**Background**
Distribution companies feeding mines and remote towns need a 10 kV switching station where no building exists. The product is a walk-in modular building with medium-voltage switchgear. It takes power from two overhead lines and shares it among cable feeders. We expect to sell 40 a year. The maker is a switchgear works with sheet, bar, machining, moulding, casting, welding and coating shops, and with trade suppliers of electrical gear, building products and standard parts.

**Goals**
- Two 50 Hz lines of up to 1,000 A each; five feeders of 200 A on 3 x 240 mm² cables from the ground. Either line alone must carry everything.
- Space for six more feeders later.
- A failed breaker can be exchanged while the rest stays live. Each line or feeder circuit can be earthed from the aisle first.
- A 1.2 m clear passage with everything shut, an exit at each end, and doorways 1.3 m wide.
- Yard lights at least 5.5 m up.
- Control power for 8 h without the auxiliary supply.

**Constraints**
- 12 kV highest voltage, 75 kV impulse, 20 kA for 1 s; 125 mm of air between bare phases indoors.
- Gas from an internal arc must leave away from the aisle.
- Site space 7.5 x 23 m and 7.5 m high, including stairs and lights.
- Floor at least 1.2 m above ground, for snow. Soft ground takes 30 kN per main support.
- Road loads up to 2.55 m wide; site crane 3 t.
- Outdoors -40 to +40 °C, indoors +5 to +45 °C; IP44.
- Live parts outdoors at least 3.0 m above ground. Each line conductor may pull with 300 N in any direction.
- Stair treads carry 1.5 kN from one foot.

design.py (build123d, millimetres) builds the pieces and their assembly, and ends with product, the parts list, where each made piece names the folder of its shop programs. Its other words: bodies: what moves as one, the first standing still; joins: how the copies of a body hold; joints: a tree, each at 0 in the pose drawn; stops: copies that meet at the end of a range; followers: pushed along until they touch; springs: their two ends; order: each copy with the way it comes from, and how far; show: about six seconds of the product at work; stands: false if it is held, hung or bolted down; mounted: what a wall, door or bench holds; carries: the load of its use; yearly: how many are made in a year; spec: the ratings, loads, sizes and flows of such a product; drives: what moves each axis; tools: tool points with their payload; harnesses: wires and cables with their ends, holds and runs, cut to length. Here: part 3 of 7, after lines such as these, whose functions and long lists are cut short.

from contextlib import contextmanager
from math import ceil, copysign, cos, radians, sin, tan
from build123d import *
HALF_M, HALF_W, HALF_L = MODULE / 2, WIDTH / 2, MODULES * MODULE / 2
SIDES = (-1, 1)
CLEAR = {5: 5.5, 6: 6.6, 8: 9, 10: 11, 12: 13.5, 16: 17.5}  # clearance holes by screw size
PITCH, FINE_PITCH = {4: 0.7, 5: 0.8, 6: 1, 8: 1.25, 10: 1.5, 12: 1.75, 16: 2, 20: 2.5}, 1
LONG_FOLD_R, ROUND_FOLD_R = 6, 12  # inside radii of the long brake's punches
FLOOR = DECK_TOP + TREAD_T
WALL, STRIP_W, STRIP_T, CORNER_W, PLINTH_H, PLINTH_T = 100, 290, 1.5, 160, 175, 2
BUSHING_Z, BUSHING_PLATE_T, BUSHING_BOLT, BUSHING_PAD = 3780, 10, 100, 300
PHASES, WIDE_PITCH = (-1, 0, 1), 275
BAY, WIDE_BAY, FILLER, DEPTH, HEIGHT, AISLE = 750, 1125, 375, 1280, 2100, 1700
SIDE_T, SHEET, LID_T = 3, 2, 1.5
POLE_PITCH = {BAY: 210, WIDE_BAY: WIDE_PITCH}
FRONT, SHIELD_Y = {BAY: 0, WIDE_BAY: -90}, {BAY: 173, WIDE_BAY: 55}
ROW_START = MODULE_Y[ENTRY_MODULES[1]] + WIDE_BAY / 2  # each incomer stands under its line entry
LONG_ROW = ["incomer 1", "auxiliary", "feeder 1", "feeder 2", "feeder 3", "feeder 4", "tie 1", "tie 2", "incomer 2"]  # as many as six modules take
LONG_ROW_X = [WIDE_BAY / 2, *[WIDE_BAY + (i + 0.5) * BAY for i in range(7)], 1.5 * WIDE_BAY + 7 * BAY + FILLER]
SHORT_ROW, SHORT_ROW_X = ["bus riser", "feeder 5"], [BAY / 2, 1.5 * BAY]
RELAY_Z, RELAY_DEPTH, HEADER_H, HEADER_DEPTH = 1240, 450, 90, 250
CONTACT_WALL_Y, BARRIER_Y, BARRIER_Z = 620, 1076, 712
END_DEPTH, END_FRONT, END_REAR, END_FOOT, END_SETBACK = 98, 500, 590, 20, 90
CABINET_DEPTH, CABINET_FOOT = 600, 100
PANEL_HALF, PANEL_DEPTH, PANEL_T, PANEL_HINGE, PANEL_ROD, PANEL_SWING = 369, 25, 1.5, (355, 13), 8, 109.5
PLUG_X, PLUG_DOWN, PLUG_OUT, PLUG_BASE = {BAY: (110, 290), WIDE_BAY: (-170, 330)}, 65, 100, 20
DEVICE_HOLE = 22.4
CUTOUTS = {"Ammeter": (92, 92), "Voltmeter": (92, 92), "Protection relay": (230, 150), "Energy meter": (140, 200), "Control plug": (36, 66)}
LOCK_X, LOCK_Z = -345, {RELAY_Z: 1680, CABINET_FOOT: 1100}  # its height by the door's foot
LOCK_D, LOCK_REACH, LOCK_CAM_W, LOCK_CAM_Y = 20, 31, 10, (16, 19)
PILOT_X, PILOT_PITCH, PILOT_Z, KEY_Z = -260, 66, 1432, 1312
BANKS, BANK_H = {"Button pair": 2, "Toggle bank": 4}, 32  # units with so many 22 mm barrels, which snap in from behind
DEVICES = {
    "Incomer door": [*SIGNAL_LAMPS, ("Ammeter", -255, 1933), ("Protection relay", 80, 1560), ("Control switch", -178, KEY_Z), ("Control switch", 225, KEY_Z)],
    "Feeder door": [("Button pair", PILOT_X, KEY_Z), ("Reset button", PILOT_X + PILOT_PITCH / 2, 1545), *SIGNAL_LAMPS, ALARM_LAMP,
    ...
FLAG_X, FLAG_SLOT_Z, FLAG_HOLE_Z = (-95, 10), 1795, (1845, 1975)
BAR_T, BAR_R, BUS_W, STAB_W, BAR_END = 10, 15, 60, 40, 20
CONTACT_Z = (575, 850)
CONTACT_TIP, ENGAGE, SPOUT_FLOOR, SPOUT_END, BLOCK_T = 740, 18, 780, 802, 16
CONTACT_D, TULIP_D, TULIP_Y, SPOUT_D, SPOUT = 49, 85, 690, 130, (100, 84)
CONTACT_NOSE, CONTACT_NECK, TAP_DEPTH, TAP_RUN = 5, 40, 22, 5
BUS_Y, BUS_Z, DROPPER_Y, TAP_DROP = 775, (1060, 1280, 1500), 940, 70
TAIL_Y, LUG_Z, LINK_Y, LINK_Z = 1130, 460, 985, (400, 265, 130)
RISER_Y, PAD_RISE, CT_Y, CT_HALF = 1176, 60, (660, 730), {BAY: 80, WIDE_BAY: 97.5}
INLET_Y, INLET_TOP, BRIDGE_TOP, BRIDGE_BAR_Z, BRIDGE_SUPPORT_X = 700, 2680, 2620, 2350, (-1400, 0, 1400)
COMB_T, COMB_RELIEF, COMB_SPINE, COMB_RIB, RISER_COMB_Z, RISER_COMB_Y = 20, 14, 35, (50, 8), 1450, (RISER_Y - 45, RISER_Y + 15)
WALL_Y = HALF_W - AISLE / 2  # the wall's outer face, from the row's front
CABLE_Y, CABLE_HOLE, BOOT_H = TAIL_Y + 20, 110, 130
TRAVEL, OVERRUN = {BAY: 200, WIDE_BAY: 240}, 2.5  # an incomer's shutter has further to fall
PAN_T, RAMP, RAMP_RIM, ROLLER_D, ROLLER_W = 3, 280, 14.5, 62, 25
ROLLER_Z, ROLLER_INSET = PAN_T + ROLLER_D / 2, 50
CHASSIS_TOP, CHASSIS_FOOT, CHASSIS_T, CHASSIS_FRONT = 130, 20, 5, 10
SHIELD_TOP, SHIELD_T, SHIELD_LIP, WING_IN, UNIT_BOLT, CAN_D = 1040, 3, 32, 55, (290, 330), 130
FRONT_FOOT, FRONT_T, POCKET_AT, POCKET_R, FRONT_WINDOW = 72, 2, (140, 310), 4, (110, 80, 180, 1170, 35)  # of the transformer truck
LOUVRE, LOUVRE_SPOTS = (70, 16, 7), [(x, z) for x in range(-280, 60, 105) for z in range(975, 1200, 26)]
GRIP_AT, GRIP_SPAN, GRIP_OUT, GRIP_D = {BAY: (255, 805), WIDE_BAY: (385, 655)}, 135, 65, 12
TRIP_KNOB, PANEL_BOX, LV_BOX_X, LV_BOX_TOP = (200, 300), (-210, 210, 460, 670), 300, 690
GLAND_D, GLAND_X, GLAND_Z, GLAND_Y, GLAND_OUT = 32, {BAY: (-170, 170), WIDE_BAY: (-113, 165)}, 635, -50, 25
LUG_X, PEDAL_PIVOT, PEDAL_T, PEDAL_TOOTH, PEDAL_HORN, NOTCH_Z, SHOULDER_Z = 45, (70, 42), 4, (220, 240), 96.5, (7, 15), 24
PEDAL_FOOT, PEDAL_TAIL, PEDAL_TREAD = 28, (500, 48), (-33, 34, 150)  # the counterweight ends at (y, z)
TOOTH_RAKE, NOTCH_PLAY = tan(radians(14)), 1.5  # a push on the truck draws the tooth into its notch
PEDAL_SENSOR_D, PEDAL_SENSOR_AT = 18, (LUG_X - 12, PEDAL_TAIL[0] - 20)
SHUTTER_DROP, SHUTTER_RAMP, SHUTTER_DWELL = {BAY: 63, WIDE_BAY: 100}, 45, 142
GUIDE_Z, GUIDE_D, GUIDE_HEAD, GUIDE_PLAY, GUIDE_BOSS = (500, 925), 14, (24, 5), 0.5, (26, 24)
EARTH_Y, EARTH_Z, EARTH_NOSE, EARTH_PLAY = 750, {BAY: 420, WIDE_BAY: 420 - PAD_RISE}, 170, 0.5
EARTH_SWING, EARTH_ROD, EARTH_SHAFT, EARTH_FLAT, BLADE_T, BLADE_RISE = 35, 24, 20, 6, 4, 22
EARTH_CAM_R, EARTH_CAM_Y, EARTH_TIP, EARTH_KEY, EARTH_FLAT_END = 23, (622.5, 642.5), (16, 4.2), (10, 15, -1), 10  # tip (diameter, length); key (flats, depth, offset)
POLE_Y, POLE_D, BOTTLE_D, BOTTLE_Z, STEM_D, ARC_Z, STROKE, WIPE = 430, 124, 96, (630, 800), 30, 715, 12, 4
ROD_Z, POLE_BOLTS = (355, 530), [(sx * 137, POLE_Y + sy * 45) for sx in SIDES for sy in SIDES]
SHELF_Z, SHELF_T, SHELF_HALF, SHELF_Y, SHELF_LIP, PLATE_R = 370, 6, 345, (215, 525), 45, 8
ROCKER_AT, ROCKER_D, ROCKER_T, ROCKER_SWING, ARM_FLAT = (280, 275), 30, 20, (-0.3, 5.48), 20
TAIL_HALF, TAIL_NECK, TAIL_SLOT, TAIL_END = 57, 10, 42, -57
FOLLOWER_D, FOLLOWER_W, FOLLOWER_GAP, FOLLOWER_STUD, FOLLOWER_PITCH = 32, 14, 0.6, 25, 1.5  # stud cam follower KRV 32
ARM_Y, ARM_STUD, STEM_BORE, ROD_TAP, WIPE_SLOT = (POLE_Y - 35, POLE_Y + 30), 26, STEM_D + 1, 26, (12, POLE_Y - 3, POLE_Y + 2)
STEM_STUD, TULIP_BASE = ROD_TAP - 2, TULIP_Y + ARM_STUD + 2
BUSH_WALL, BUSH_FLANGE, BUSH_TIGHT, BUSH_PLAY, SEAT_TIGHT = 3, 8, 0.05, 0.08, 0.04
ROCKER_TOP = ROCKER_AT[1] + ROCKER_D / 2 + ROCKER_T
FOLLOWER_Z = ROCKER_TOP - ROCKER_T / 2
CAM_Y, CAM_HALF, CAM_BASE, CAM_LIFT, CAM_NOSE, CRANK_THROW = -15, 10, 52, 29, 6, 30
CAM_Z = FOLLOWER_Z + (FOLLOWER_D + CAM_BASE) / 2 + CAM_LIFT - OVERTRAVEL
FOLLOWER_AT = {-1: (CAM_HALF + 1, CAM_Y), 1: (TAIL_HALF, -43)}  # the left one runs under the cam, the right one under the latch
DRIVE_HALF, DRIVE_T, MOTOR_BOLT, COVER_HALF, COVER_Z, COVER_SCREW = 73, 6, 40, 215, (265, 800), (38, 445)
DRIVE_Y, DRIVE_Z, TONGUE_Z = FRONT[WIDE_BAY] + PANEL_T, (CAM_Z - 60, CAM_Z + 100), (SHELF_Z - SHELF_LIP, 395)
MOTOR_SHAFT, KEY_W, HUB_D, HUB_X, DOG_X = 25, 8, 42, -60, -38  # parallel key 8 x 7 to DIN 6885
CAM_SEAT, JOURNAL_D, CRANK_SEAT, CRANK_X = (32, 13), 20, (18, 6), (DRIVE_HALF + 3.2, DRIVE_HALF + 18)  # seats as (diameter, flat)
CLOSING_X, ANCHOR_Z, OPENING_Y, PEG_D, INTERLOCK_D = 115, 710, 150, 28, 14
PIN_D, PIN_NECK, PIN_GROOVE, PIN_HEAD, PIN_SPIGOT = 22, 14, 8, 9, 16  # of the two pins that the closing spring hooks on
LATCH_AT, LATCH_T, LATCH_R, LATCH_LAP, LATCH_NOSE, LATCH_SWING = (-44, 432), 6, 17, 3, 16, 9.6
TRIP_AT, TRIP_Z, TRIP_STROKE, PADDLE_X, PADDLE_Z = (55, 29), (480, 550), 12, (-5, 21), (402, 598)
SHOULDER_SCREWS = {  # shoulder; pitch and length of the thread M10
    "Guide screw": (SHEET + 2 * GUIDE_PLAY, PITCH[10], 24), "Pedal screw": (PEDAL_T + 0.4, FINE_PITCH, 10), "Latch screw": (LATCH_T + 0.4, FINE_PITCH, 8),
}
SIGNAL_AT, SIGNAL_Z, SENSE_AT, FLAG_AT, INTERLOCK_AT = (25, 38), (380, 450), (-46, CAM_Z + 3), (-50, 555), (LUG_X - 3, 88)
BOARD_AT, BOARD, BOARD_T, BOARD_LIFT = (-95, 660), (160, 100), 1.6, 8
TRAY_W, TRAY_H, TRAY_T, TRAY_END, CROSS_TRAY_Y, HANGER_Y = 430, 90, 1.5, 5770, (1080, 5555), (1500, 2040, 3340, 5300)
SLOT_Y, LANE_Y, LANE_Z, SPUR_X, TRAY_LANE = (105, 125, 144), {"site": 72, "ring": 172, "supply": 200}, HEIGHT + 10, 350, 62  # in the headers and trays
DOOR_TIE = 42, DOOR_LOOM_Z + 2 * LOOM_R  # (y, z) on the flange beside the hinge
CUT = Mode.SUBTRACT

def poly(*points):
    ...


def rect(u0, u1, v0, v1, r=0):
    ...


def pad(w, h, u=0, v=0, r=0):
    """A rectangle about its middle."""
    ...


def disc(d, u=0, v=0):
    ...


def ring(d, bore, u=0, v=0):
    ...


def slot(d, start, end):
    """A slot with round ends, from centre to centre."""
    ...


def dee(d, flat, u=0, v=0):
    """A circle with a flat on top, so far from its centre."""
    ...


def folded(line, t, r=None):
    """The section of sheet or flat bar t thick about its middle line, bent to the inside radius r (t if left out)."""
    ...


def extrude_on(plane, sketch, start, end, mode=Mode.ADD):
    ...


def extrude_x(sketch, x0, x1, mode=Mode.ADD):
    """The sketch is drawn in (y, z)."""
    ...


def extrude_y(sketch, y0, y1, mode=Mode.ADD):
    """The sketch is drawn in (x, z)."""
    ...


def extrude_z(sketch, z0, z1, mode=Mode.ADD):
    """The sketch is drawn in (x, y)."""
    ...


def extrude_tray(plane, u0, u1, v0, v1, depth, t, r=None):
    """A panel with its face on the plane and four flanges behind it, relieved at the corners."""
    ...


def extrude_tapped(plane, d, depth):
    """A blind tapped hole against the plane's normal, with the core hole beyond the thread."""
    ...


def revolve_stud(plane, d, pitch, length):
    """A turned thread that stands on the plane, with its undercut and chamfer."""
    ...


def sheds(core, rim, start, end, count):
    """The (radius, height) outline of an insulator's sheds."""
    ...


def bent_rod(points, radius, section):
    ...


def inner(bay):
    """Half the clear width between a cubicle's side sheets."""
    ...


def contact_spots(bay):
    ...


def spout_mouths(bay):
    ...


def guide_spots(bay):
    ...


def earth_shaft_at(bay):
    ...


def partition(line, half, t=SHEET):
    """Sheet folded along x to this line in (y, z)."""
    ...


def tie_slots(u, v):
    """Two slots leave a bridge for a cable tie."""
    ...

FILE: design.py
def apron_line(bay):
    front, back = FRONT[bay] + 10, SHIELD_Y[bay] - SHEET
    return [(front, RELAY_Z - (SHEET if bay == WIDE_BAY else 0)), (front, RELAY_Z - 25), (back, SHIELD_TOP + 25), (back, SHIELD_TOP + 4)]


def plug_plane(bay, x):
    """On the sloping face of the apron."""
    a, b = [Vector(x, *p) for p in apron_line(bay)[1:3]]
    down = (b - a).normalized()
    return Plane(a + down * PLUG_DOWN, (1, 0, 0), (0, down.Z, -down.Y)).offset(SHEET / 2)


def make_apron(bay=BAY):
    with BuildPart() as apron:
        extrude_x(folded(apron_line(bay), SHEET), -inner(bay), inner(bay))
        extrude_on(plug_plane(bay, 0), [pad(*CUTOUTS["Control plug"], x) for x in PLUG_X[bay]], -2 * SHEET, SHEET, CUT)
    return apron.part


def make_wide_apron():
    return make_apron(WIDE_BAY)


def barrel_xs(piece):
    count = BANKS.get(piece, 1)
    return [(i - (count - 1) / 2) * PILOT_PITCH for i in range(count)]


def flag_slots():
    return [slot(22, (x - 36, FLAG_SLOT_Z), (x + 36, FLAG_SLOT_Z)) for x in FLAG_X]


def flag_holes():
    return [disc(4, x, z) for x in FLAG_X for z in FLAG_HOLE_Z]


def instrument_door(name, foot, more=()):
    """The flange at the hinge has an ear, to which the loom is tied."""
    holes = [pad(*CUTOUTS[piece], x, z) if piece in CUTOUTS else disc(DEVICE_HOLE, x + u, z) for piece, x, z in DEVICES[name] for u in barrel_xs(piece)]
    lock = LOCK_Z[foot]
    with BuildPart() as door:
        extrude_tray(Plane.XZ, -PANEL_HALF, PANEL_HALF, foot + SHEET + 0.3, HEIGHT - SHEET - 1, PANEL_DEPTH, PANEL_T, 2 * PANEL_T)
        extrude_x(pad(44, 40, DOOR_TIE[0] - 6, DOOR_TIE[1], 6), PANEL_HALF - PANEL_T, PANEL_HALF)
        extrude_x([Pos(*DOOR_TIE) * Rot(0, 0, 90) * hole for hole in tie_slots(0, 0)], 0, PANEL_HALF, CUT)
        extrude_y([*holes, *more], 0, PANEL_T, CUT)
        extrude_z(disc(PANEL_ROD + 0.4, *PANEL_HINGE), foot, HEIGHT, CUT)
        extrude_y(disc(LOCK_D, LOCK_X, lock), 0, PANEL_T, CUT)
        extrude_y(pad(LOCK_CAM_W + 1, LOCK_REACH + 1, LOCK_X, lock + LOCK_REACH / 2), 0, PANEL_T, CUT)
        extrude_x(rect(LOCK_CAM_Y[0] - 1, LOCK_CAM_Y[1] + 1, lock - 25, lock + 25), -PANEL_HALF, 0, CUT)
    return door.part


def make_incomer_door():
    return instrument_door("Incomer door", RELAY_Z, flag_slots() + flag_holes())


def make_feeder_door():
    return instrument_door("Feeder door", RELAY_Z, flag_slots() + flag_holes())


def make_auxiliary_door():
    return instrument_door("Auxiliary door", RELAY_Z, flag_holes())


def make_plain_door():
    return instrument_door("Plain door", RELAY_Z)


def make_cabinet_door():
    return instrument_door("Cabinet door", CABINET_FOOT)


def header(bays):
    """The wiring trough along the top of the relay boxes, open at both ends."""
    half = bays * BAY / 2 - SIDE_T
    with BuildPart() as trough:
        extrude_tray(Plane.XY.offset(HEADER_H), -half, half, 0, HEADER_DEPTH, HEADER_H, LID_T, ROUND_FOLD_R)
        extrude_x(rect(25, HEADER_DEPTH - 25, -HEADER_H, HEADER_H - 22, 10), -half, half, CUT)
    return trough.part


def make_single_header():
    """Splayed like the incomer's relay box; the cables leave it at the sides and under the ends of the splays."""
    m, relief, x, knee = LID_T / 2, 3 * LID_T, inner(WIDE_BAY) - 2, END_SETBACK - FRONT[WIDE_BAY]
    rim = [Vector(*at) for at in ((-x, knee), (-BAY / 2, 0), (BAY / 2, 0), (x, knee), (x, RELAY_DEPTH), (-x, RELAY_DEPTH))]
    flange = folded([(m, 0), (m, HEADER_H - m), (2 * relief, HEADER_H - m)], LID_T)
    with BuildPart() as trough:
        extrude_z(Face(poly(*rim).outer_wire().offset_2d(-relief)), HEADER_H - LID_T, HEADER_H)
        for a, b in [*zip(rim[:3], rim[1:]), rim[4:]]:
            extrude_on(Plane(a, Vector(0, 0, 1).cross(b - a), b - a), flange, relief, (b - a).length - relief)
        for end, root in (rim[:2], rim[3:1:-1]):
            extrude_on(Plane(end, root - end, (root - end).cross(Vector(0, 0, 1))), pad(200, 56, r=8), -relief, relief, CUT)
    return trough.part


def make_double_header():
    return header(2)


def tray_window(at):
    return pad(TRAY_W - 100, 50, at, TRAY_H / 2, 20)


def make_long_header():
    """With a window in front for the cross tray, and a notch behind for the cable that leaves the building."""
    tray, spur = ROW_START - CROSS_TRAY_Y[0] - LONG_ROW_X[4], LONG_ROW_X[LONG_ROW.index("tie 1")] + SPUR_X - LONG_ROW_X[4]
    with BuildPart() as trough:
        add(header(len(LONG_ROW) - 2))
        extrude_y(tray_window(tray), 0, LID_T, CUT)
        extrude_y(pad(60, 120, spur, 0, 10), HEADER_DEPTH - LID_T, HEADER_DEPTH, CUT)
    return trough.part


def end_panel(width, eye_side=0):
    with BuildPart() as panel:
        extrude_tray(Plane.XZ, 1 - width / 2, width / 2 - 1, END_FOOT, HEIGHT, END_DEPTH, SHEET)
        if eye_side:
            extrude_y(pad(85, 95, eye_side * (width / 2 - 60), HEIGHT - 65, 4), 0, SHEET, CUT)
    return panel.part


def make_front_end_cover():
    return end_panel(END_FRONT, -1)


def make_mirrored_end_cover():
    with BuildPart() as panel:
        add(make_front_end_cover())
        mirror(about=Plane.YZ, mode=Mode.REPLACE)
    return panel.part


def make_rear_end_cover():
    return end_panel(END_REAR)


def make_plain_end_cover():
    """At the far end of each row"""
    return end_panel(END_FRONT + END_REAR)


def make_inlet_box():
    y, z = INLET_Y + SHEET / 2, INLET_TOP - SHEET / 2
    return partition([(y, HEIGHT + LID_T), (y, z), (WALL_Y - WALL, z)], inner(WIDE_BAY))


def bridge_line(y, top):
    """An arch over the aisle, in (x, z), that stands on both rows so far behind their fronts."""
    x = AISLE / 2 + y
    return [(-x, HEIGHT + LID_T), (-x, top), (x, top), (x, HEIGHT + LID_T)]


def bridge_sheet(line):
    with BuildPart() as sheet:
        extrude_y(folded(line, SHEET), SIDE_T - BAY / 2, BAY / 2 - SIDE_T)
    return sheet.part


def make_bridge_floor():
    return bridge_sheet(bridge_line(CONTACT_WALL_Y + SHEET / 2, HEIGHT + HEADER_H + SHEET / 2))


def make_bridge_cover():
    return bridge_sheet(bridge_line(BARRIER_Y, BRIDGE_TOP - SHEET / 2))


def make_bridge_side():
    with BuildPart() as side:
        outline = bridge_line(BARRIER_Y + SHEET / 2, BRIDGE_TOP) + bridge_line(CONTACT_WALL_Y, HEIGHT + HEADER_H)[::-1]
        extrude_y(poly(*outline), -SHEET / 2, SHEET / 2)
    return side.part


def make_bridge_support():
    """Routed; the corners of its seats are relieved for the bars' edges."""
    seat = BRIDGE_BAR_Z - BAR_T / 2
    with BuildPart() as comb:
        extrude_x(rect(SIDE_T - BAY / 2, BAY / 2 - SIDE_T, HEIGHT + HEADER_H + SHEET, BRIDGE_BAR_Z + 40), -COMB_T / 2, COMB_T / 2)
        extrude_x([pad(BUS_W + 0.5, 100, p * POLE_PITCH[BAY], seat + 50) for p in PHASES], -COMB_T, COMB_T, CUT)
        extrude_x([disc(COMB_RELIEF, p * POLE_PITCH[BAY] + s * (BUS_W / 2 - 2), seat + 2) for p in PHASES for s in SIDES], -COMB_T, COMB_T, CUT)
    return comb.part


def make_riser_support():
    """Routed; its ends are bonded into the side sheets, and its seats hold the line risers apart in a short circuit"""
    half, seat = (WIDE_BAY + SIDE_T) / 2, RISER_Y - BAR_T / 2
    with BuildPart() as comb:
        extrude_z(rect(-half, half, *RISER_COMB_Y), -COMB_T / 2, COMB_T / 2)
        extrude_z([pad(BUS_W + 0.5, 100, x, seat + 50) for x in pole_xs()], -COMB_T, COMB_T, CUT)
        extrude_z([disc(COMB_RELIEF, x + s * (BUS_W / 2 - 2), seat + 2) for x in pole_xs() for s in SIDES], -COMB_T, COMB_T, CUT)
    return comb.part


def round_bar(d, length):
    with BuildPart() as bar:
        extrude_z(disc(d), 0, length)
    return bar.part


def make_door_rod():
    return round_bar(PANEL_ROD, HEIGHT - RELAY_Z)


def make_cabinet_door_rod():
    return round_bar(PANEL_ROD, HEIGHT - CABINET_FOOT)


# ---------------------------------------------------------------- pieces: primary circuit
def make_spout_block(bay=BAY, tap=True):
    """Six spouts on one flange, and ribbed combs that hold the busbars apart against 2 kN; its two threads are cut in the resin, without inserts"""
    y, half, spots = CONTACT_WALL_Y + SHEET, POLE_PITCH[bay] + 95, contact_spots(bay)
    x, top, seat = POLE_PITCH[bay] / 2, GUIDE_Z[1] + 15, BUS_Y - BUS_W / 2 - 0.3
    combs = [x] if bay == BAY else [-x, x]
    ribs = [pad(*COMB_RIB, x, z + rise, 3) for x in combs for z in BUS_Z for rise in (-85, -50, 50, 85) if z + rise < BUS_Z[-1]]
    with BuildPart() as block:
        extrude_y(rect(-half, half, GUIDE_Z[0] - 15, top, 20), y, y + BLOCK_T)
        if bay == BAY:
            extrude_y(disc(200, *earth_shaft_at(bay)), y, y + BLOCK_T, CUT)
        extrude_y([pad(*SPOUT, *at, r=22) if bay == BAY else disc(SPOUT_D, *at) for at in spots], y, SPOUT_END)
        extrude_y([disc(GUIDE_BOSS[0], *at) for at in guide_spots(bay)], y, y + GUIDE_BOSS[1])
        extrude_y([rect(x - COMB_T / 2, x + COMB_T / 2, BARRIER_Z + 60, top, 5) for x in combs], y, SPOUT_END)
        extrude_y([rect(x - COMB_T / 2, x + COMB_T / 2, CONTACT_Z[1], BUS_Z[-1] + 45, 5) for x in combs] + ribs, seat - COMB_SPINE, SPOUT_END)
        extrude_y([pad(2 * COMB_T, BAR_T + 0.6, x, z) for x in combs for z in BUS_Z], seat, SPOUT_END, CUT)
        extrude_y(spout_mouths(bay), y, SPOUT_FLOOR, CUT)
        extrude_y([pad(STAB_W + 0.2, BAR_T + 0.2, *at) if bay == BAY else disc(CONTACT_NECK + 0.2, *at) for at in spots], y, SPOUT_END, CUT)
        if tap:
            extrude_y([disc(10, *at) for at in guide_spots(bay)], y, y + GUIDE_BOSS[1], CUT)
    return block.part


def make_wide_spout_block():
    return make_spout_block(WIDE_BAY)


def dropper_line(phase, width):
    """From an upper contact to the underside of its busbar."""
    y, z = SPOUT_END + BAR_T / 2, BUS_Z[phase] - BAR_T
    start = [(CONTACT_TIP, CONTACT_Z[1])] if width == STAB_W else [(y, CONTACT_Z[1] - BAR_END), (y, CONTACT_Z[1] + PAD_RISE)]
    return [*start, (DROPPER_Y, start[-1][1]), (DROPPER_Y, z), (BUS_Y - BAR_END, z)]


def dropper(phase, width):
    """Bent bar whose lap is tapped M12; the silvered front end of a stab is the fixed blade contact."""
    z = BUS_Z[phase] - BAR_T
    with BuildPart() as bar:
        extrude_x(folded(dropper_line(phase, width), BAR_T, BAR_R), -width / 2, width / 2)
        extrude_z(disc(12, 0, BUS_Y), z - BAR_T, z + BAR_T, CUT)
        if width == STAB_W:
            extrude_y(disc(12, 0, BUS_Z[phase] - TAP_DROP), DROPPER_Y - BAR_T, DROPPER_Y + BAR_T, CUT)
        else:
            extrude_y(disc(CLEAR[12], 0, CONTACT_Z[1]), SPOUT_END, SPOUT_END + BAR_T, CUT)
    return bar.part


def make_short_bus_stab():
    return dropper(0, STAB_W)


def make_middle_bus_stab():
    return dropper(1, STAB_W)


def make_long_bus_stab():
    return dropper(2, STAB_W)


def make_short_dropper():
    return dropper(0, BUS_W)


def make_middle_dropper():
    return dropper(1, BUS_W)


def make_long_dropper():
    return dropper(2, BUS_W)


def cable_stab_line():
    return [(CONTACT_TIP, CONTACT_Z[0]), (TAIL_Y, CONTACT_Z[0]), (TAIL_Y, LUG_Z - BAR_END)]


def make_cable_stab():
    """Lower blade contact; its tail takes a lug M12."""
    with BuildPart() as bar:
        extrude_x(folded(cable_stab_line(), BAR_T, BAR_R), -STAB_W / 2, STAB_W / 2)
        extrude_y(disc(12, 0, LUG_Z), 0, DEPTH, CUT)
    return bar.part


def line_riser_line():
    """From an incomer's lower contact, up behind the bus compartment, to the wall bushing."""
    y, low, top = SPOUT_END + BAR_T / 2, CONTACT_Z[0] - PAD_RISE, BUSHING_Z - FLOOR - BAR_T
    return [(y, CONTACT_Z[0] + BAR_END), (y, low), (RISER_Y, low), (RISER_Y, top), (WALL_Y - BUSHING_PAD - BAR_END, top)]


def make_line_riser():
    end, top = line_riser_line()[-1]
    with BuildPart() as bar:
        extrude_x(folded(line_riser_line(), BAR_T, BAR_R), -BUS_W / 2, BUS_W / 2)
        extrude_y(disc(CLEAR[12], 0, CONTACT_Z[0]), SPOUT_END, SPOUT_END + BAR_T, CUT)
        extrude_z(disc(12, 0, end + BAR_END), top - BAR_T, top + BAR_T, CUT)
    return bar.part


def make_fixed_contact():
    """Fixed contact 49 for 1250 A."""
    with BuildPart() as contact:
        extrude_y(disc(CONTACT_D), CONTACT_TIP, SPOUT_FLOOR)
        fillet(contact.edges().sort_by(Axis.Y)[0], CONTACT_NOSE)
        extrude_y(disc(CONTACT_NECK), SPOUT_FLOOR, SPOUT_END)
        extrude_tapped(Plane.ZX.offset(SPOUT_END), 12, TAP_DEPTH)
    return contact.part


def busbar(spots, taps=()):
    """One bar serves any phase: it is shifted by the pole pitch, and has three holes at an incomer, whose poles stand wider."""
    shift = WIDE_PITCH - POLE_PITCH[BAY]
    holes = [x + p * shift for x in spots for p in (PHASES if x in (LONG_ROW_X[0], LONG_ROW_X[-1]) else [0])]
    with BuildPart() as bar:
        extrude_x(pad(BUS_W, BAR_T), min(holes) - BAR_END, max(holes) + BAR_END)
        extrude_z([disc(12 if x in taps else CLEAR[12], x) for x in holes], -BAR_T, BAR_T, CUT)
    return bar.part


def make_first_busbar():
    return busbar(LONG_ROW_X[:-2])


def make_second_busbar():
    return busbar(LONG_ROW_X[-2:])


def make_short_row_busbar():
    return busbar(SHORT_ROW_X, taps=SHORT_ROW_X[:1])


def tie_link(z):
    """Cut from plate, with both legs bent up to the tails of the two tie cubicles."""
    y = TAIL_Y + BAR_T
    with BuildPart() as link:
        for x in (0, BAY):
            extrude_x(folded([(LINK_Y, z), (y, z), (y, LUG_Z + BAR_END)], BAR_T, BAR_R), x - STAB_W / 2, x + STAB_W / 2)
        extrude_x(pad(STAB_W, BAR_T, LINK_Y, z), -STAB_W / 2, BAY + STAB_W / 2)
        extrude_y([disc(CLEAR[12], x, LUG_Z) for x in (0, BAY)], TAIL_Y, DEPTH, CUT)
    return link.part


def make_upper_tie_link():
    return tie_link(LINK_Z[0])


def make_middle_tie_link():
    return tie_link(LINK_Z[1])


def make_lower_tie_link():
    return tie_link(LINK_Z[2])


def bridge_bar_line(level):
    """From a bus stab of the second tie cubicle, over the aisle, and down the bus riser onto a busbar of the short row."""
    x, z = AISLE / 2 + DROPPER_Y + BAR_T, BUS_Z[level] + BAR_T
    return [(BAR_END - AISLE / 2 - BUS_Y, z), (-x, z), (-x, BRIDGE_BAR_Z), (x, BRIDGE_BAR_Z), (x, BUS_Z[-1 - level] - TAP_DROP - BAR_END)]


def bridge_bar(level):
    (end, z), *_, (_, foot) = bridge_bar_line(level)
    with BuildPart() as bar:
        extrude_y(folded(bridge_bar_line(level), BAR_T, BAR_R), -BUS_W / 2, BUS_W / 2)
        extrude_x(disc(CLEAR[12], 0, foot + BAR_END), 0, HALF_W, CUT)
        extrude_z(disc(CLEAR[12], end - BAR_END), z - BAR_T, z + BAR_T, CUT)
    return bar.part


def make_long_bridge_bar():
    return bridge_bar(0)


def make_middle_bridge_bar():
    return bridge_bar(1)


def make_short_bridge_bar():
    return bridge_bar(2)


def make_cable_termination():
    """Floor seal, breakout boot and three tails, with their lugs bolted to the cable stabs."""
    face, barrel = TAIL_Y + BAR_T / 2, LUG_Z - 80
    poles = [p * POLE_PITCH[BAY] for p in PHASES]
    with BuildPart() as kit:
        extrude_z(disc(CABLE_HOLE + 40, 0, CABLE_Y), 0, 6)
        extrude_z(disc(CABLE_HOLE + 4, 0, CABLE_Y), 0, BOOT_H)
        extrude_z(disc(34, 0, CABLE_Y), BOOT_H, barrel)
        for s, x in zip(SIDES, poles[::2]):
            add(bent_rod([(s * 36, CABLE_Y, BOOT_H), (s * 36, CABLE_Y, BOOT_H + 50), (x, CABLE_Y, barrel - 60), (x, CABLE_Y, barrel)], 80, disc(34)))
        extrude_z([disc(60, x, CABLE_Y) for x in poles], barrel - 12, barrel - 8)
        extrude_z([disc(28, x, CABLE_Y) for x in poles], barrel, LUG_Z - 30)
        extrude_y([pad(36, 60, x, LUG_Z - 12, 6) for x in poles], face, face + 7)
        extrude_y([Pos(x, LUG_Z) * hexagon(18) for x in poles], face + 7, face + 14.5)
        extrude_y([disc(12, x, LUG_Z) for x in poles], face - BAR_T - 3, face)
    return kit.part


def make_current_transformer():
    with BuildPart() as core:
        extrude_y(pad(2 * CT_HALF[BAY], 150, r=45), *CT_Y)
        extrude_y(pad(SPOUT[0] + 0.2, SPOUT[1] + 0.2, r=22), *CT_Y, CUT)
    return core.part


def make_tie_transformer():
    return make_current_transformer()


def make_ring_transformer():
    with BuildPart() as core:
        extrude_y(ring(2 * CT_HALF[WIDE_BAY], SPOUT_D + 0.2), *CT_Y)
    return core.part


# ---------------------------------------------------------------- pieces: shutter and earthing switch
def chassis_half(bay):
    return inner(bay) - PAN_T - 0.5 - ROLLER_W


def make_shutter(bay=BAY):
    """Drawn raised. Its two flanges ride on the chassis and let it fall once the truck's contacts are clear."""
    x, y, drop = chassis_half(bay) - 20, CONTACT_WALL_Y - GUIDE_PLAY - SHEET / 2, SHUTTER_DROP[bay]
    knee, run = CONTACT_WALL_Y - SHUTTER_DWELL, drop + 15
    ramp = poly((knee, CHASSIS_TOP), (knee - run, CHASSIS_TOP + run * tan(radians(SHUTTER_RAMP))), (knee - run, CHASSIS_TOP))
    top = GUIDE_Z[1] + drop + 25
    with BuildPart() as shutter:
        extrude_z(folded([(-x, knee - run), (-x, y), (x, y), (x, knee - run)], SHEET), CHASSIS_TOP, top)
        extrude_x([ramp, poly((knee - run, 300), (y - 40, 420), (y - 40, top), (knee - run, top))], -bay, bay, CUT)
        extrude_y(spout_mouths(bay) + [slot(GUIDE_D + 2 * GUIDE_PLAY, (u, z - 2), (u, z + drop - GUIDE_PLAY)) for u, z in guide_spots(bay)], y - SHEET, y + SHEET, CUT)
    return shutter.part


def make_wide_shutter():
    return make_shutter(WIDE_BAY)


def shoulder_screw(piece):
    """Turned from hexagon bar; the shoulder seats at z = 0."""
    shoulder, pitch, length = SHOULDER_SCREWS[piece]
    with BuildPart() as screw:
        extrude_z(hexagon(GUIDE_HEAD[0]), shoulder, shoulder + GUIDE_HEAD[1])
        extrude_z(disc(GUIDE_D), 0, shoulder)
        revolve_stud(Plane.YX, 10, pitch, length)
    return screw.part


def make_guide_screw():
    return shoulder_screw("Guide screw")


def make_pedal_screw():
    return shoulder_screw("Pedal screw")


def make_earthing_shaft(bay=BAY):
    """Its flat runs in the shield's D-hole: it can't turn with the truck in, and the truck can't go in when it is turned."""
    front, seat, (flats, depth, offset) = SHIELD_Y[bay] - EARTH_NOSE, DEPTH - SHEET - 0.2, EARTH_KEY
    with BuildPart() as shaft:
        extrude_y(disc(EARTH_SHAFT), front, seat)
        extrude_y(disc(EARTH_TIP[0]), seat, seat + EARTH_TIP[1])
        extrude_y(rect(-EARTH_SHAFT, EARTH_SHAFT, EARTH_FLAT, EARTH_SHAFT), front, SHIELD_Y[bay] + EARTH_FLAT_END, CUT)
        extrude_y(Pos(0, offset) * hexagon(flats), front, front + depth, CUT)
        extrude_y(disc(flats - 0.2, 0, offset), front, front + depth + 3, CUT)
    return shaft.part


def make_long_earthing_shaft():
    return make_earthing_shaft(WIDE_BAY)


def make_earthing_cam():
    """Half a turn presses the blades' tail down to dead centre; its flanks stop on the side sheet."""
    swing, top = radians(EARTH_SWING), BLADE_RISE + BLADE_T / 2
    lift = top - top / cos(swing) + (EARTH_Y - EARTH_CAM_Y[1]) * tan(swing)
    with BuildPart() as cam:
        extrude_y(slot(2 * EARTH_CAM_R, (0, 0), (0, lift)), *EARTH_CAM_Y)
        extrude_y(disc(EARTH_SHAFT), *EARTH_CAM_Y, CUT)
    return cam.part


def make_earthing_blades(bay=BAY):
    """Three blades, the tail and two pivot ears of one copper plate; drawn open, about the pivot. They butt on a dead circuit, and have no jaws for closing on a fault"""
    swing, x = radians(EARTH_SWING), inner(bay) - EARTH_PLAY - BLADE_T / 2
    knee = (CONTACT_Z[0] - BAR_T / 2 - BLADE_T / 2 - EARTH_Z[BAY] - BLADE_RISE * cos(swing)) / sin(swing)
    blade = folded([(0, BLADE_RISE), (knee, BLADE_RISE), (knee + 30 * cos(swing), BLADE_RISE - 30 * sin(swing))], BLADE_T)
    with BuildPart() as blades:
        extrude_y(folded([(-x, -22), (-x, BLADE_RISE), (x, BLADE_RISE), (x, -22)], BLADE_T), -25, 22)
        for p in PHASES:
            extrude_x(blade, p * POLE_PITCH[bay] - STAB_W / 2, p * POLE_PITCH[bay] + STAB_W / 2)
        extrude_z(rect(10 - x, 105 - x, EARTH_CAM_Y[0] + 3.5 - EARTH_Y, 0), BLADE_RISE - BLADE_T / 2, BLADE_RISE + BLADE_T / 2)
        extrude_x(disc(EARTH_ROD + 0.2), -bay, bay, CUT)
    return blades.part


def make_wide_earthing_blades():
    return make_earthing_blades(WIDE_BAY)


def make_blade_pivot(bay=BAY):
    return round_bar(EARTH_ROD, 2 * inner(bay))


def make_wide_blade_pivot():
    return make_blade_pivot(WIDE_BAY)


# ---------------------------------------------------------------- pieces: trucks
def roller_ys(bay):
    """The front pair stays in the rails over the whole travel."""
    return FRONT[bay] + TRAVEL[bay] + 15, CONTACT_WALL_Y - ROLLER_INSET


def capacitor_spots():
    return [(s * 425, FRONT[WIDE_BAY] + 78) for s in SIDES]


def interlock_slot():
    x, y = INTERLOCK_AT
    return slot(INTERLOCK_D + 4, (x, y - 15), (x, y))


def shield_screws():
    """Where the bought gear of the drive is screwed to an incomer's shield."""
    return {"Trip coil": [(TRIP_AT[0], TRIP_Z[0] - 8), (TRIP_AT[0], TRIP_Z[1] + 8)], "Signal switch": [(SIGNAL_AT[0], SIGNAL_Z[0] - 8), (SIGNAL_AT[0], SIGNAL_Z[1] + 8)],
            "Board carrier": [(BOARD_AT[0] + s * (BOARD[0] / 2 + 12), BOARD_AT[1]) for s in SIDES]}


def make_chassis(bay=BAY):
    half, z, y = chassis_half(bay), CHASSIS_TOP - CHASSIS_T / 2, FRONT[bay] + PEDAL_PIVOT[0]
    if bay == BAY:
        holes = [*[disc(10, s * UNIT_BOLT[0], UNIT_BOLT[1]) for s in SIDES], disc(PEDAL_SENSOR_D + 2, *PEDAL_SENSOR_AT)]
    else:
        holes = [*[disc(12, *at) for at in capacitor_spots()], interlock_slot()]
    with BuildPart() as chassis:
        extrude_tray(Plane.XY.offset(CHASSIS_TOP), -half, half, FRONT[bay] + CHASSIS_FRONT, CONTACT_WALL_Y, CHASSIS_TOP - CHASSIS_FOOT, CHASSIS_T)
        extrude_z([rect(LUG_X - 15, LUG_X + 110, y - 25, y + 25), *holes], CHASSIS_TOP - CHASSIS_T, CHASSIS_TOP, CUT)
        extrude_y(folded([(LUG_X - 20, z), (LUG_X - CHASSIS_T / 2, z), (LUG_X - CHASSIS_T / 2, PEDAL_FOOT)], CHASSIS_T), y - 20, y + 20)
        extrude_x(disc(10, y, PEDAL_PIVOT[1]), 0, LUG_X, CUT)
        extrude_y(rect(LUG_X - 6, LUG_X + 13, 0, 115), FRONT[bay], FRONT[bay] + 20, CUT)
        extrude_y(rect(LUG_X - 6, LUG_X + 13, 0, SHOULDER_Z + 2 * PAN_T), CONTACT_WALL_Y - CHASSIS_T, CONTACT_WALL_Y, CUT)
        extrude_x([disc(12, at, ROLLER_Z) for at in roller_ys(bay)], -bay, bay, CUT)
    return chassis.part


def make_wide_chassis():
    return make_chassis(WIDE_BAY)


def make_track_roller():
    with BuildPart() as roller:
        extrude_z(disc(ROLLER_D), 5, ROLLER_W)
        chamfer(roller.edges().filter_by(GeomType.CIRCLE), 3)
        extrude_z(hexagon(22), 0, 5)
        extrude_z(disc(12), -14, 0)
    return roller.part


def make_pedal():
    """The long tail outweighs the tread by 0.9 N m and drops the tooth into the notch rail; the horn above it stops under the chassis. Yellow zinc, one width for all trucks"""
    (front, back), (left, right, top), m = PEDAL_TOOTH, PEDAL_TREAD, PEDAL_T / 2
    root = front + (PEDAL_FOOT - NOTCH_Z[0]) * TOOTH_RAKE
    outline = [(-90, 78), (20, 78), (50, PEDAL_FOOT), (root, PEDAL_FOOT), (front, NOTCH_Z[0]), (back, NOTCH_Z[0]), (back, PEDAL_FOOT), (PEDAL_TAIL[0], PEDAL_FOOT),
               PEDAL_TAIL, (back - 1, PEDAL_HORN), (150, PEDAL_HORN), (100, 60), (65, 60), (38, 104), (-90, 104)]
    with BuildPart() as pedal:
        extrude_x(poly(*outline), 0, PEDAL_T)
        extrude_y(folded([(m, 100), (m, 116), (left, top), (right, top)], PEDAL_T), -90, -30)  # folded back, so that the foot stands over the lever
        extrude_x(disc(GUIDE_D + 0.2, *PEDAL_PIVOT), 0, PEDAL_T, CUT)
    return pedal.part


def gland_holes(play):
    return [disc(GLAND_D + play, x, GLAND_Z) for x in GLAND_X[BAY]]


def extrude_wings(half, y, t, reach, top):
    """From y on, the side flanges of a truck's front turn in, and stand on the chassis as gussets"""
    x, knee = half - t / 2, y + 25
    for s in SIDES:
        wing = Vector(-s * WING_IN, reach)
        tip = wing.length + t
        extrude_z(folded([(s * x, y), (s * x, knee), Vector(s * x, knee) + wing], t), CHASSIS_TOP, top)
        extrude_on(Plane((s * x, knee), wing, wing.cross(Vector(0, 0, 1))), poly((tip, CHASSIS_TOP + 40), (tip, top), (20, top)), -t, t, CUT)


def make_shield(bay=BAY):
    """The truck's earthed front, which shuts the breaker compartment."""
    y, half, (x, z) = SHIELD_Y[bay], inner(bay) - 4, earth_shaft_at(bay)
    if bay == BAY:
        openings = [disc(44, *TRIP_KNOB), *gland_holes(2)]
    else:
        openings = [rect(-TAIL_HALF - 3, TAIL_HALF + 3, ROCKER_TOP - ROCKER_T - 5, ROCKER_TOP + 30),
                    *[pad(DRIVE_T + 1, TONGUE_Z[1] - TONGUE_Z[0] + 0.2, s * (DRIVE_HALF - DRIVE_T / 2), sum(TONGUE_Z) / 2) for s in SIDES],
                    *[disc(5, *at) for spots in shield_screws().values() for at in spots]]
    with BuildPart() as shield:
        extrude_tray(Plane.XZ.offset(-y), -half, half, CHASSIS_TOP, SHIELD_TOP, SHIELD_LIP, SHIELD_T)
        extrude_wings(half, y + SHIELD_LIP, SHIELD_T, 35, z - 40)
        extrude_y([*openings, dee(EARTH_SHAFT + 2, EARTH_FLAT + 1, x, z)], y, y + SHIELD_T, CUT)
        extrude_y(rect(-half, x, z - EARTH_FLAT - 1, z + EARTH_FLAT + 1), y, y + 4 * SHIELD_T, CUT)
        if bay == WIDE_BAY:
            extrude_z(interlock_slot(), CHASSIS_TOP, CHASSIS_TOP + SHIELD_T, CUT)
    return shield.part


def make_wide_shield():
    return make_shield(WIDE_BAY)

def make_shield_panel():
    with BuildPart() as panel:
        extrude_tray(Plane.XZ.offset(PANEL_DEPTH), *PANEL_BOX, PANEL_DEPTH, PANEL_T)
        extrude_y(gland_holes(2), -PANEL_DEPTH, 0, CUT)
    return panel.part


def louvre(x, z, y):
    """The hood of a louvre on the face at y; it is open downward."""
    l, w, h = LOUVRE
    foot, head, ridge = [[(x + s * half, v, z + side * w / 2) for s in SIDES] for half, v, side in ((l / 2, y, -1), (l / 2, y, 1), (l / 2 - h, y - h, -1))]
    return Solid(Shell([poly(*a, *b[::-1]) for a, b in ((foot, head), (head, ridge), (ridge, foot))] + [poly(*end) for end in zip(foot, head, ridge)]))


def make_auxiliary_front(louvres=True):
    """The flush front of the transformer truck."""
    with BuildPart() as front:
        extrude_tray(Plane.XZ, -PANEL_HALF, PANEL_HALF, FRONT_FOOT, RELAY_Z - 8, PANEL_DEPTH, FRONT_T)
        extrude_wings(PANEL_HALF, PANEL_DEPTH, FRONT_T, 110, SHIELD_TOP)
        extrude_y([pad(*FRONT_WINDOW), pad(110, 190, *POCKET_AT, POCKET_R)], 0, FRONT_T, CUT)
        extrude_y(rect(LUG_X - 30, LUG_X + 130, 0, 175), 0, PANEL_DEPTH, CUT)
        if louvres:
            add([louvre(*at, 0) for at in LOUVRE_SPOTS])
            add([louvre(*at, FRONT_T) for at in LOUVRE_SPOTS], mode=CUT)
    return front.part


def make_sight_glass():
    """Shuts the window through which the fuses are seen; it snaps in from the front at z = 0."""
    (w, h, *_, r), catch = FRONT_WINDOW, -FRONT_T - 0.1
    with BuildPart() as glass:
        extrude_z(pad(w + 8, h + 8, r=r + 4), 0, 2)
        extrude_z(pad(w - 0.4, h - 0.4, r=r - 0.2), -6, 0)
        extrude_x(poly((-h / 2 - 0.5, catch), (h / 2 + 0.5, catch), (h / 2 - 1, -6), (1 - h / 2, -6)), -10, 10)
        extrude_z(pad(w - 4, h - 4, r=r - 2), -6, -1, CUT)
    return glass.part


def make_auxiliary_band():
    with BuildPart() as band:
        extrude_tray(Plane.XZ.offset(14), 8 - PANEL_HALF, PANEL_HALF - 8, 600, 855, 14, PANEL_T)
    return band.part


def make_auxiliary_pocket():
    with BuildPart() as pocket:
        extrude_tray(Plane.XZ.offset(45), -62, 62, -102, 102, 45, PANEL_T)
    return pocket.part


def truck_handle_line():
    half = GRIP_SPAN / 2
    return [(0, 0, -half), (0, -GRIP_OUT, -half), (0, -GRIP_OUT, half), (0, 0, half)], 20


def make_truck_handle():
    return bent_rod(*truck_handle_line(), disc(GRIP_D))


def extrude_jaw_arms(levels, start):
    """Contact arms whose sprung jaws grip the blade contacts."""
    spots = [(p * POLE_PITCH[BAY], z) for z in levels for p in PHASES]
    extrude_y([disc(40, *at) for at in spots], start, TULIP_Y)
    extrude_y([pad(52, 44, *at, r=6) for at in spots], TULIP_Y, CONTACT_TIP + ENGAGE)
    extrude_y([pad(60, BAR_T, *at) for at in spots], CONTACT_TIP - 10, SPOUT_FLOOR, CUT)


def extrude_unit_foot():
    """With the unit's two captive bolts M10."""
    spots = [(s * UNIT_BOLT[0], UNIT_BOLT[1]) for s in SIDES]
    extrude_z(pad(2 * UNIT_BOLT[0] + 36, 70, 0, UNIT_BOLT[1]), CHASSIS_TOP, CHASSIS_TOP + 10)
    extrude_z([Pos(*at) * hexagon(16) for at in spots], CHASSIS_TOP + 10, CHASSIS_TOP + 16.4)
    extrude_z([disc(10, *at) for at in spots], CHASSIS_TOP - 10, CHASSIS_TOP)


def make_feeder_breaker():
    """Its interlock sensor hangs beside the pedal's tail: once the pedal is pressed, the breaker opens and can't be closed."""
    poles, back = [p * POLE_PITCH[BAY] for p in PHASES], SHIELD_Y[BAY] + SHIELD_T + 2
    with BuildPart() as breaker:
        extrude_unit_foot()
        extrude_z(rect(-270, 270, 290, 510, 10), CHASSIS_TOP, 380)
        extrude_z(disc(PEDAL_SENSOR_D, *PEDAL_SENSOR_AT), PEDAL_FOOT, CHASSIS_TOP)
        extrude_z([disc(105, x, POLE_Y) for x in poles], 380, 900)
        for z in range(410, 530, 30):
            extrude_z([disc(135, x, POLE_Y) for x in poles], z, z + 8)
        extrude_jaw_arms(CONTACT_Z, POLE_Y)
        extrude_y(rect(-140, 140, 300, 380), back, 290)
        extrude_y(rect(-200, 200, 360, GLAND_Z + 30, 10), back, back + 45)
        extrude_y(gland_holes(0), SHIELD_Y[BAY] - PANEL_DEPTH - GLAND_OUT, back)
        extrude_y(disc(16, *TRIP_KNOB), SHIELD_Y[BAY], 290)
        extrude_y(disc(42, *TRIP_KNOB), SHIELD_Y[BAY] - 40, SHIELD_Y[BAY] + 5)
    return breaker.part


def make_auxiliary_transformer():
    poles = [p * POLE_PITCH[BAY] for p in PHASES]
    with BuildPart() as transformer:
        extrude_unit_foot()
        for z in (CHASSIS_TOP + 10, 600):
            extrude_z(pad(530, 110, 0, UNIT_BOLT[1]), z, z + 100)
        extrude_z([pad(195, 300, x, UNIT_BOLT[1], 90) for x in poles], CHASSIS_TOP + 110, 600)
        extrude_z([disc(60, x, 225) for x in poles], 600, CONTACT_Z[1])
        extrude_y([disc(72, x, CONTACT_Z[1]) for x in poles], 180, 560)
        extrude_jaw_arms(CONTACT_Z[1:], 560)
        extrude_z(pad(75, 90, LV_BOX_X, UNIT_BOLT[1], 6), 610, LV_BOX_TOP)
    return transformer.part


def make_trip_capacitor():
    with BuildPart() as can:
        extrude_z(disc(CAN_D), 0, 325)
        fillet(can.edges().sort_by(Axis.Z)[-1], 5)
        extrude_z(disc(12), -16, 330)
    return can.part


# ---------------------------------------------------------------- pieces: incomer breaker
def pole_xs():
    return [p * WIDE_PITCH for p in PHASES]


def make_pole_shelf():
    """Carries the poles on top and the main shaft in its legs; its two lips stiffen it against the contact springs."""
    m, (front, back), lip, relief = SHELF_T / 2, SHELF_Y, SHELF_Z - SHELF_LIP, PLATE_R + 2 * SHELF_T
    x, z = SHELF_HALF - m, SHELF_Z - m
    with BuildPart() as shelf:
        extrude_y(folded([(-x, CHASSIS_TOP), (-x, z), (x, z), (x, CHASSIS_TOP)], SHELF_T, PLATE_R), front + relief, back - relief)
        extrude_x(folded([(front + m, lip), (front + m, z), (back - m, z), (back - m, lip)], SHELF_T, PLATE_R), relief - SHELF_HALF, SHELF_HALF - relief)
        extrude_z([disc(60, x, POLE_Y) for x in pole_xs()] + [disc(10, *at) for at in POLE_BOLTS], SHELF_Z - SHELF_T, SHELF_Z, CUT)
        extrude_x(disc(ROCKER_D + 2 * BUSH_WALL, *ROCKER_AT), -SHELF_HALF, SHELF_HALF, CUT)
    return shelf.part


def make_pole_casting():
    """Three tubes on one foot; its sleeves put 10 mm of resin round each arm where it passes the shutter and the contact wall."""
    spots = contact_spots(WIDE_BAY)
    with BuildPart() as poles:
        extrude_z(pad(2 * SHELF_HALF, 140, 0, POLE_Y, 30), SHELF_Z, SHELF_Z + 20)
        extrude_z([disc(POLE_D, x, POLE_Y) for x in pole_xs()], SHELF_Z, CONTACT_Z[1] + 70)
        extrude_y([disc(70, *at) for at in spots], POLE_Y, TULIP_Y - 1)
        extrude_z([disc(BOTTLE_D + 0.2, x, POLE_Y) for x in pole_xs()], SHELF_Z, SHIELD_TOP, CUT)
        extrude_y([disc(CONTACT_D + 0.2, *at) for at in spots], POLE_Y, TULIP_Y, CUT)
        extrude_z([disc(CLEAR[10], *at) for at in POLE_BOLTS], SHELF_Z, SHELF_Z + 20, CUT)
    return poles.part


def make_interrupter_bottle():
    """Ceramic tube, end caps, bellows with the stem's guide, and the fixed contact."""
    r, (low, high), top, bore = BOTTLE_D / 2, BOTTLE_Z, CONTACT_Z[1] - ARM_FLAT, STEM_D / 2 + 0.05
    outline = [(0, ARC_Z), (30, ARC_Z), (30, ARC_Z + 15), (15, ARC_Z + 15), (15, high - 5), (r - 7, high - 5), (r - 7, low + 5), (24, low + 5),
               (24, ARC_Z - 15 - STROKE), (bore, ARC_Z - 15 - STROKE), (bore, low), (r, low), (r, high), (20, high), (20, top), (6, top), (6, top - 25), (0, top - 25)]
    with BuildPart() as bottle:
        revolve(Plane.XZ * poly(*outline), Axis.Z)
    return bottle.part


def make_moving_contact():
    """The sprung contact band on its stem presses into the lower arm's bore."""
    with BuildPart() as contact:
        extrude_z(disc(60), ARC_Z - 15, ARC_Z)
        extrude_z(disc(STEM_D), ROD_Z[1], ARC_Z - 15)
        extrude_z(disc(STEM_BORE + 0.04), CONTACT_Z[0] - 5, CONTACT_Z[0] + STROKE + 5)
        extrude_z(disc(12), ROD_Z[1] - STEM_STUD, ROD_Z[1])
    return contact.part


def contact_arm(bore, flats):
    """Turned copper, with an M20 stud for its tulip."""
    with BuildPart() as arm:
        extrude_y(disc(CONTACT_D), ARM_Y[0], TULIP_Y)
        revolve_stud(Plane.ZX.offset(TULIP_Y), 20, PITCH[20], ARM_STUD)
        extrude_z(disc(bore, 0, POLE_Y), -CONTACT_D, CONTACT_D, CUT)
        if flats:
            extrude_y([rect(-CONTACT_D, CONTACT_D, s * ARM_FLAT, s * CONTACT_D) for s in SIDES], *ARM_Y, CUT)
    return arm.part


def make_upper_arm():
    return contact_arm(CLEAR[12], True)


def make_lower_arm():
    """The moving stem slides in its silvered bore."""
    return contact_arm(STEM_BORE, False)


def make_tulip():
    """A garter spring presses its twelve fingers onto the fixed contact."""
    tip, r = CONTACT_TIP + ENGAGE, CONTACT_D / 2
    outline = [(10, TULIP_Y), (36, TULIP_Y), (36, tip - 22), (TULIP_D / 2, tip - 20), (TULIP_D / 2, tip - 10), (36, tip - 8), (34, tip),
               (r + 3, tip), (r - 0.04, tip - 4), (r - 0.04, tip - 10), (r + 1, tip - 13), (r + 1, TULIP_BASE), (10, TULIP_BASE)]
    with BuildPart() as tulip:
        revolve(poly(*outline), Axis.Y)
        for angle in range(0, 180, 30):
            extrude_y(Rot(0, 0, angle + 15) * pad(TULIP_D + 2, 1.5), TULIP_BASE + 3, tip, CUT)
    return tulip.part


def make_drive_rod(tap=True):
    """Its threads are cut in the resin, without inserts"""
    low, high = ROD_Z
    with BuildPart() as rod:
        revolve(Plane.XZ * poly((0, low), (20, low), *sheds(20, 28, low + 35, high - 10, 5), (20, high), (0, high)), Axis.Z)
        if tap:
            extrude_tapped(Plane.YX.offset(-low), 10, ROD_TAP)
            extrude_tapped(Plane.XY.offset(high), 12, ROD_TAP)
    return rod.part


def make_main_shaft():
    return round_bar(ROCKER_D, 2 * SHELF_HALF + 6)


def make_rocker(tap=True):
    """Three pole levers and the tail in one plate, welded along the main shaft. The springs lift the tail's end with 2.9 kN."""
    y, low = ROCKER_AT[0], ROCKER_TOP - ROCKER_T
    with BuildPart() as rocker:
        extrude_z(pad(2 * (SHELF_HALF - SHELF_T - 3.2), 50, 0, y), low, ROCKER_TOP)
        extrude_z([rect(x - 25, x + 25, y, POLE_Y + 25, 8) for x in pole_xs()], low, ROCKER_TOP)
        extrude_z(rect(-TAIL_HALF, TAIL_HALF, TAIL_END, y), low, ROCKER_TOP)
        extrude_z(rect(-2 * TAIL_HALF, FOLLOWER_AT[-1][0], 2 * TAIL_END, TAIL_NECK, 8), low, ROCKER_TOP, CUT)
        extrude_z(rect(-CAM_HALF - 3, FOLLOWER_AT[-1][0], 2 * TAIL_END, TAIL_SLOT, 8), low, ROCKER_TOP, CUT)
        extrude_z([slot(WIPE_SLOT[0], *[(x, y) for y in WIPE_SLOT[1:]]) for x in pole_xs()], low, ROCKER_TOP, CUT)
        if tap:
            extrude_x([disc(12, y, FOLLOWER_Z) for _, y in FOLLOWER_AT.values()], 0, TAIL_HALF, CUT)
    return rocker.part


def make_cam_follower():
    with BuildPart() as follower:
        extrude_z(disc(FOLLOWER_D), FOLLOWER_GAP, FOLLOWER_GAP + FOLLOWER_W)
        chamfer(follower.edges().filter_by(GeomType.CIRCLE), 0.6)
        extrude_z(disc(20), 0, FOLLOWER_GAP)
        extrude_z(disc(12), -FOLLOWER_STUD, 0)
        extrude_z(hexagon(6), FOLLOWER_W - 5, FOLLOWER_GAP + FOLLOWER_W, CUT)
    return follower.part


def flanged_bush(bore):
    """The flange bears at z = 0."""
    with BuildPart() as bush:
        extrude_z(ring(bore + 2 * BUSH_WALL + BUSH_TIGHT, bore + BUSH_PLAY), -SHELF_T, 0)
        extrude_z(ring(bore + 2 * BUSH_FLANGE, bore + BUSH_PLAY), 0, BUSH_WALL)
    return bush.part


def make_main_bush():
    return flanged_bush(ROCKER_D)


def make_cam_bush():
    return flanged_bush(JOURNAL_D)


def drive_tongue():
    """In (y, z): passes through the shield and butts on the pole shelf, so that the latch's load stays inside the frame."""
    (low, high), y = TONGUE_Z, SHIELD_Y[WIDE_BAY]
    return poly((y, low), (SHELF_Y[0], low), (SHELF_Y[0], low + 30), (y + 30, high), (y, high))


def make_drive_bracket():
    """The motor's cheek and the front web, which is notched for the trip paddle."""
    x, y = DRIVE_T / 2 - DRIVE_HALF, DRIVE_Y + DRIVE_T / 2
    with BuildPart() as bracket:
        extrude_z(folded([(x, SHIELD_Y[WIDE_BAY]), (x, y), (DRIVE_HALF - DRIVE_T, y)], DRIVE_T, PLATE_R), *DRIVE_Z)
        extrude_x(drive_tongue(), -DRIVE_HALF, DRIVE_T - DRIVE_HALF)
        extrude_x([disc(HUB_D + 2, CAM_Y, CAM_Z), *[disc(CLEAR[8], CAM_Y, CAM_Z + s * MOTOR_BOLT) for s in SIDES]], -DRIVE_HALF, 0, CUT)
        extrude_y([disc(8, *SENSE_AT), *[disc(5, s * COVER_SCREW[0], COVER_SCREW[1]) for s in SIDES]], y - DRIVE_T, y + DRIVE_T, CUT)
        extrude_y(rect(PADDLE_X[0] - 3, PADDLE_X[1] + 3, PADDLE_Z[0] - 4, PADDLE_Z[1], 3), y - DRIVE_T, y + DRIVE_T, CUT)
    return bracket.part


def make_drive_cheek():
    """Carries the cam shaft, the latch and the closing spring; it is cut away for the trip coil and the latch's roller."""
    back, top = SHIELD_Y[WIDE_BAY], ANCHOR_Z + 20
    holes = [disc(JOURNAL_D + 2 * BUSH_WALL, CAM_Y, CAM_Z), disc(10, *LATCH_AT), disc(PIN_SPIGOT + 0.2, CAM_Y, ANCHOR_Z)]
    gaps = [rect(CAM_Y + 3, 2 * back, TONGUE_Z[1], TRIP_Z[1] + 50, 10), disc(FOLLOWER_D + 10, FOLLOWER_AT[1][1] + 2, TONGUE_Z[0] + 6)]
    with BuildPart() as cheek:
        extrude_x(poly((DRIVE_Y, TONGUE_Z[0]), (back, TONGUE_Z[0]), (back, top), (CAM_Y - 20, top), (DRIVE_Y, DRIVE_Z[1])), DRIVE_HALF - DRIVE_T, DRIVE_HALF)
        extrude_x(holes + gaps, 0, DRIVE_HALF, CUT)
        extrude_x(drive_tongue(), DRIVE_HALF - DRIVE_T, DRIVE_HALF)
    return cheek.part
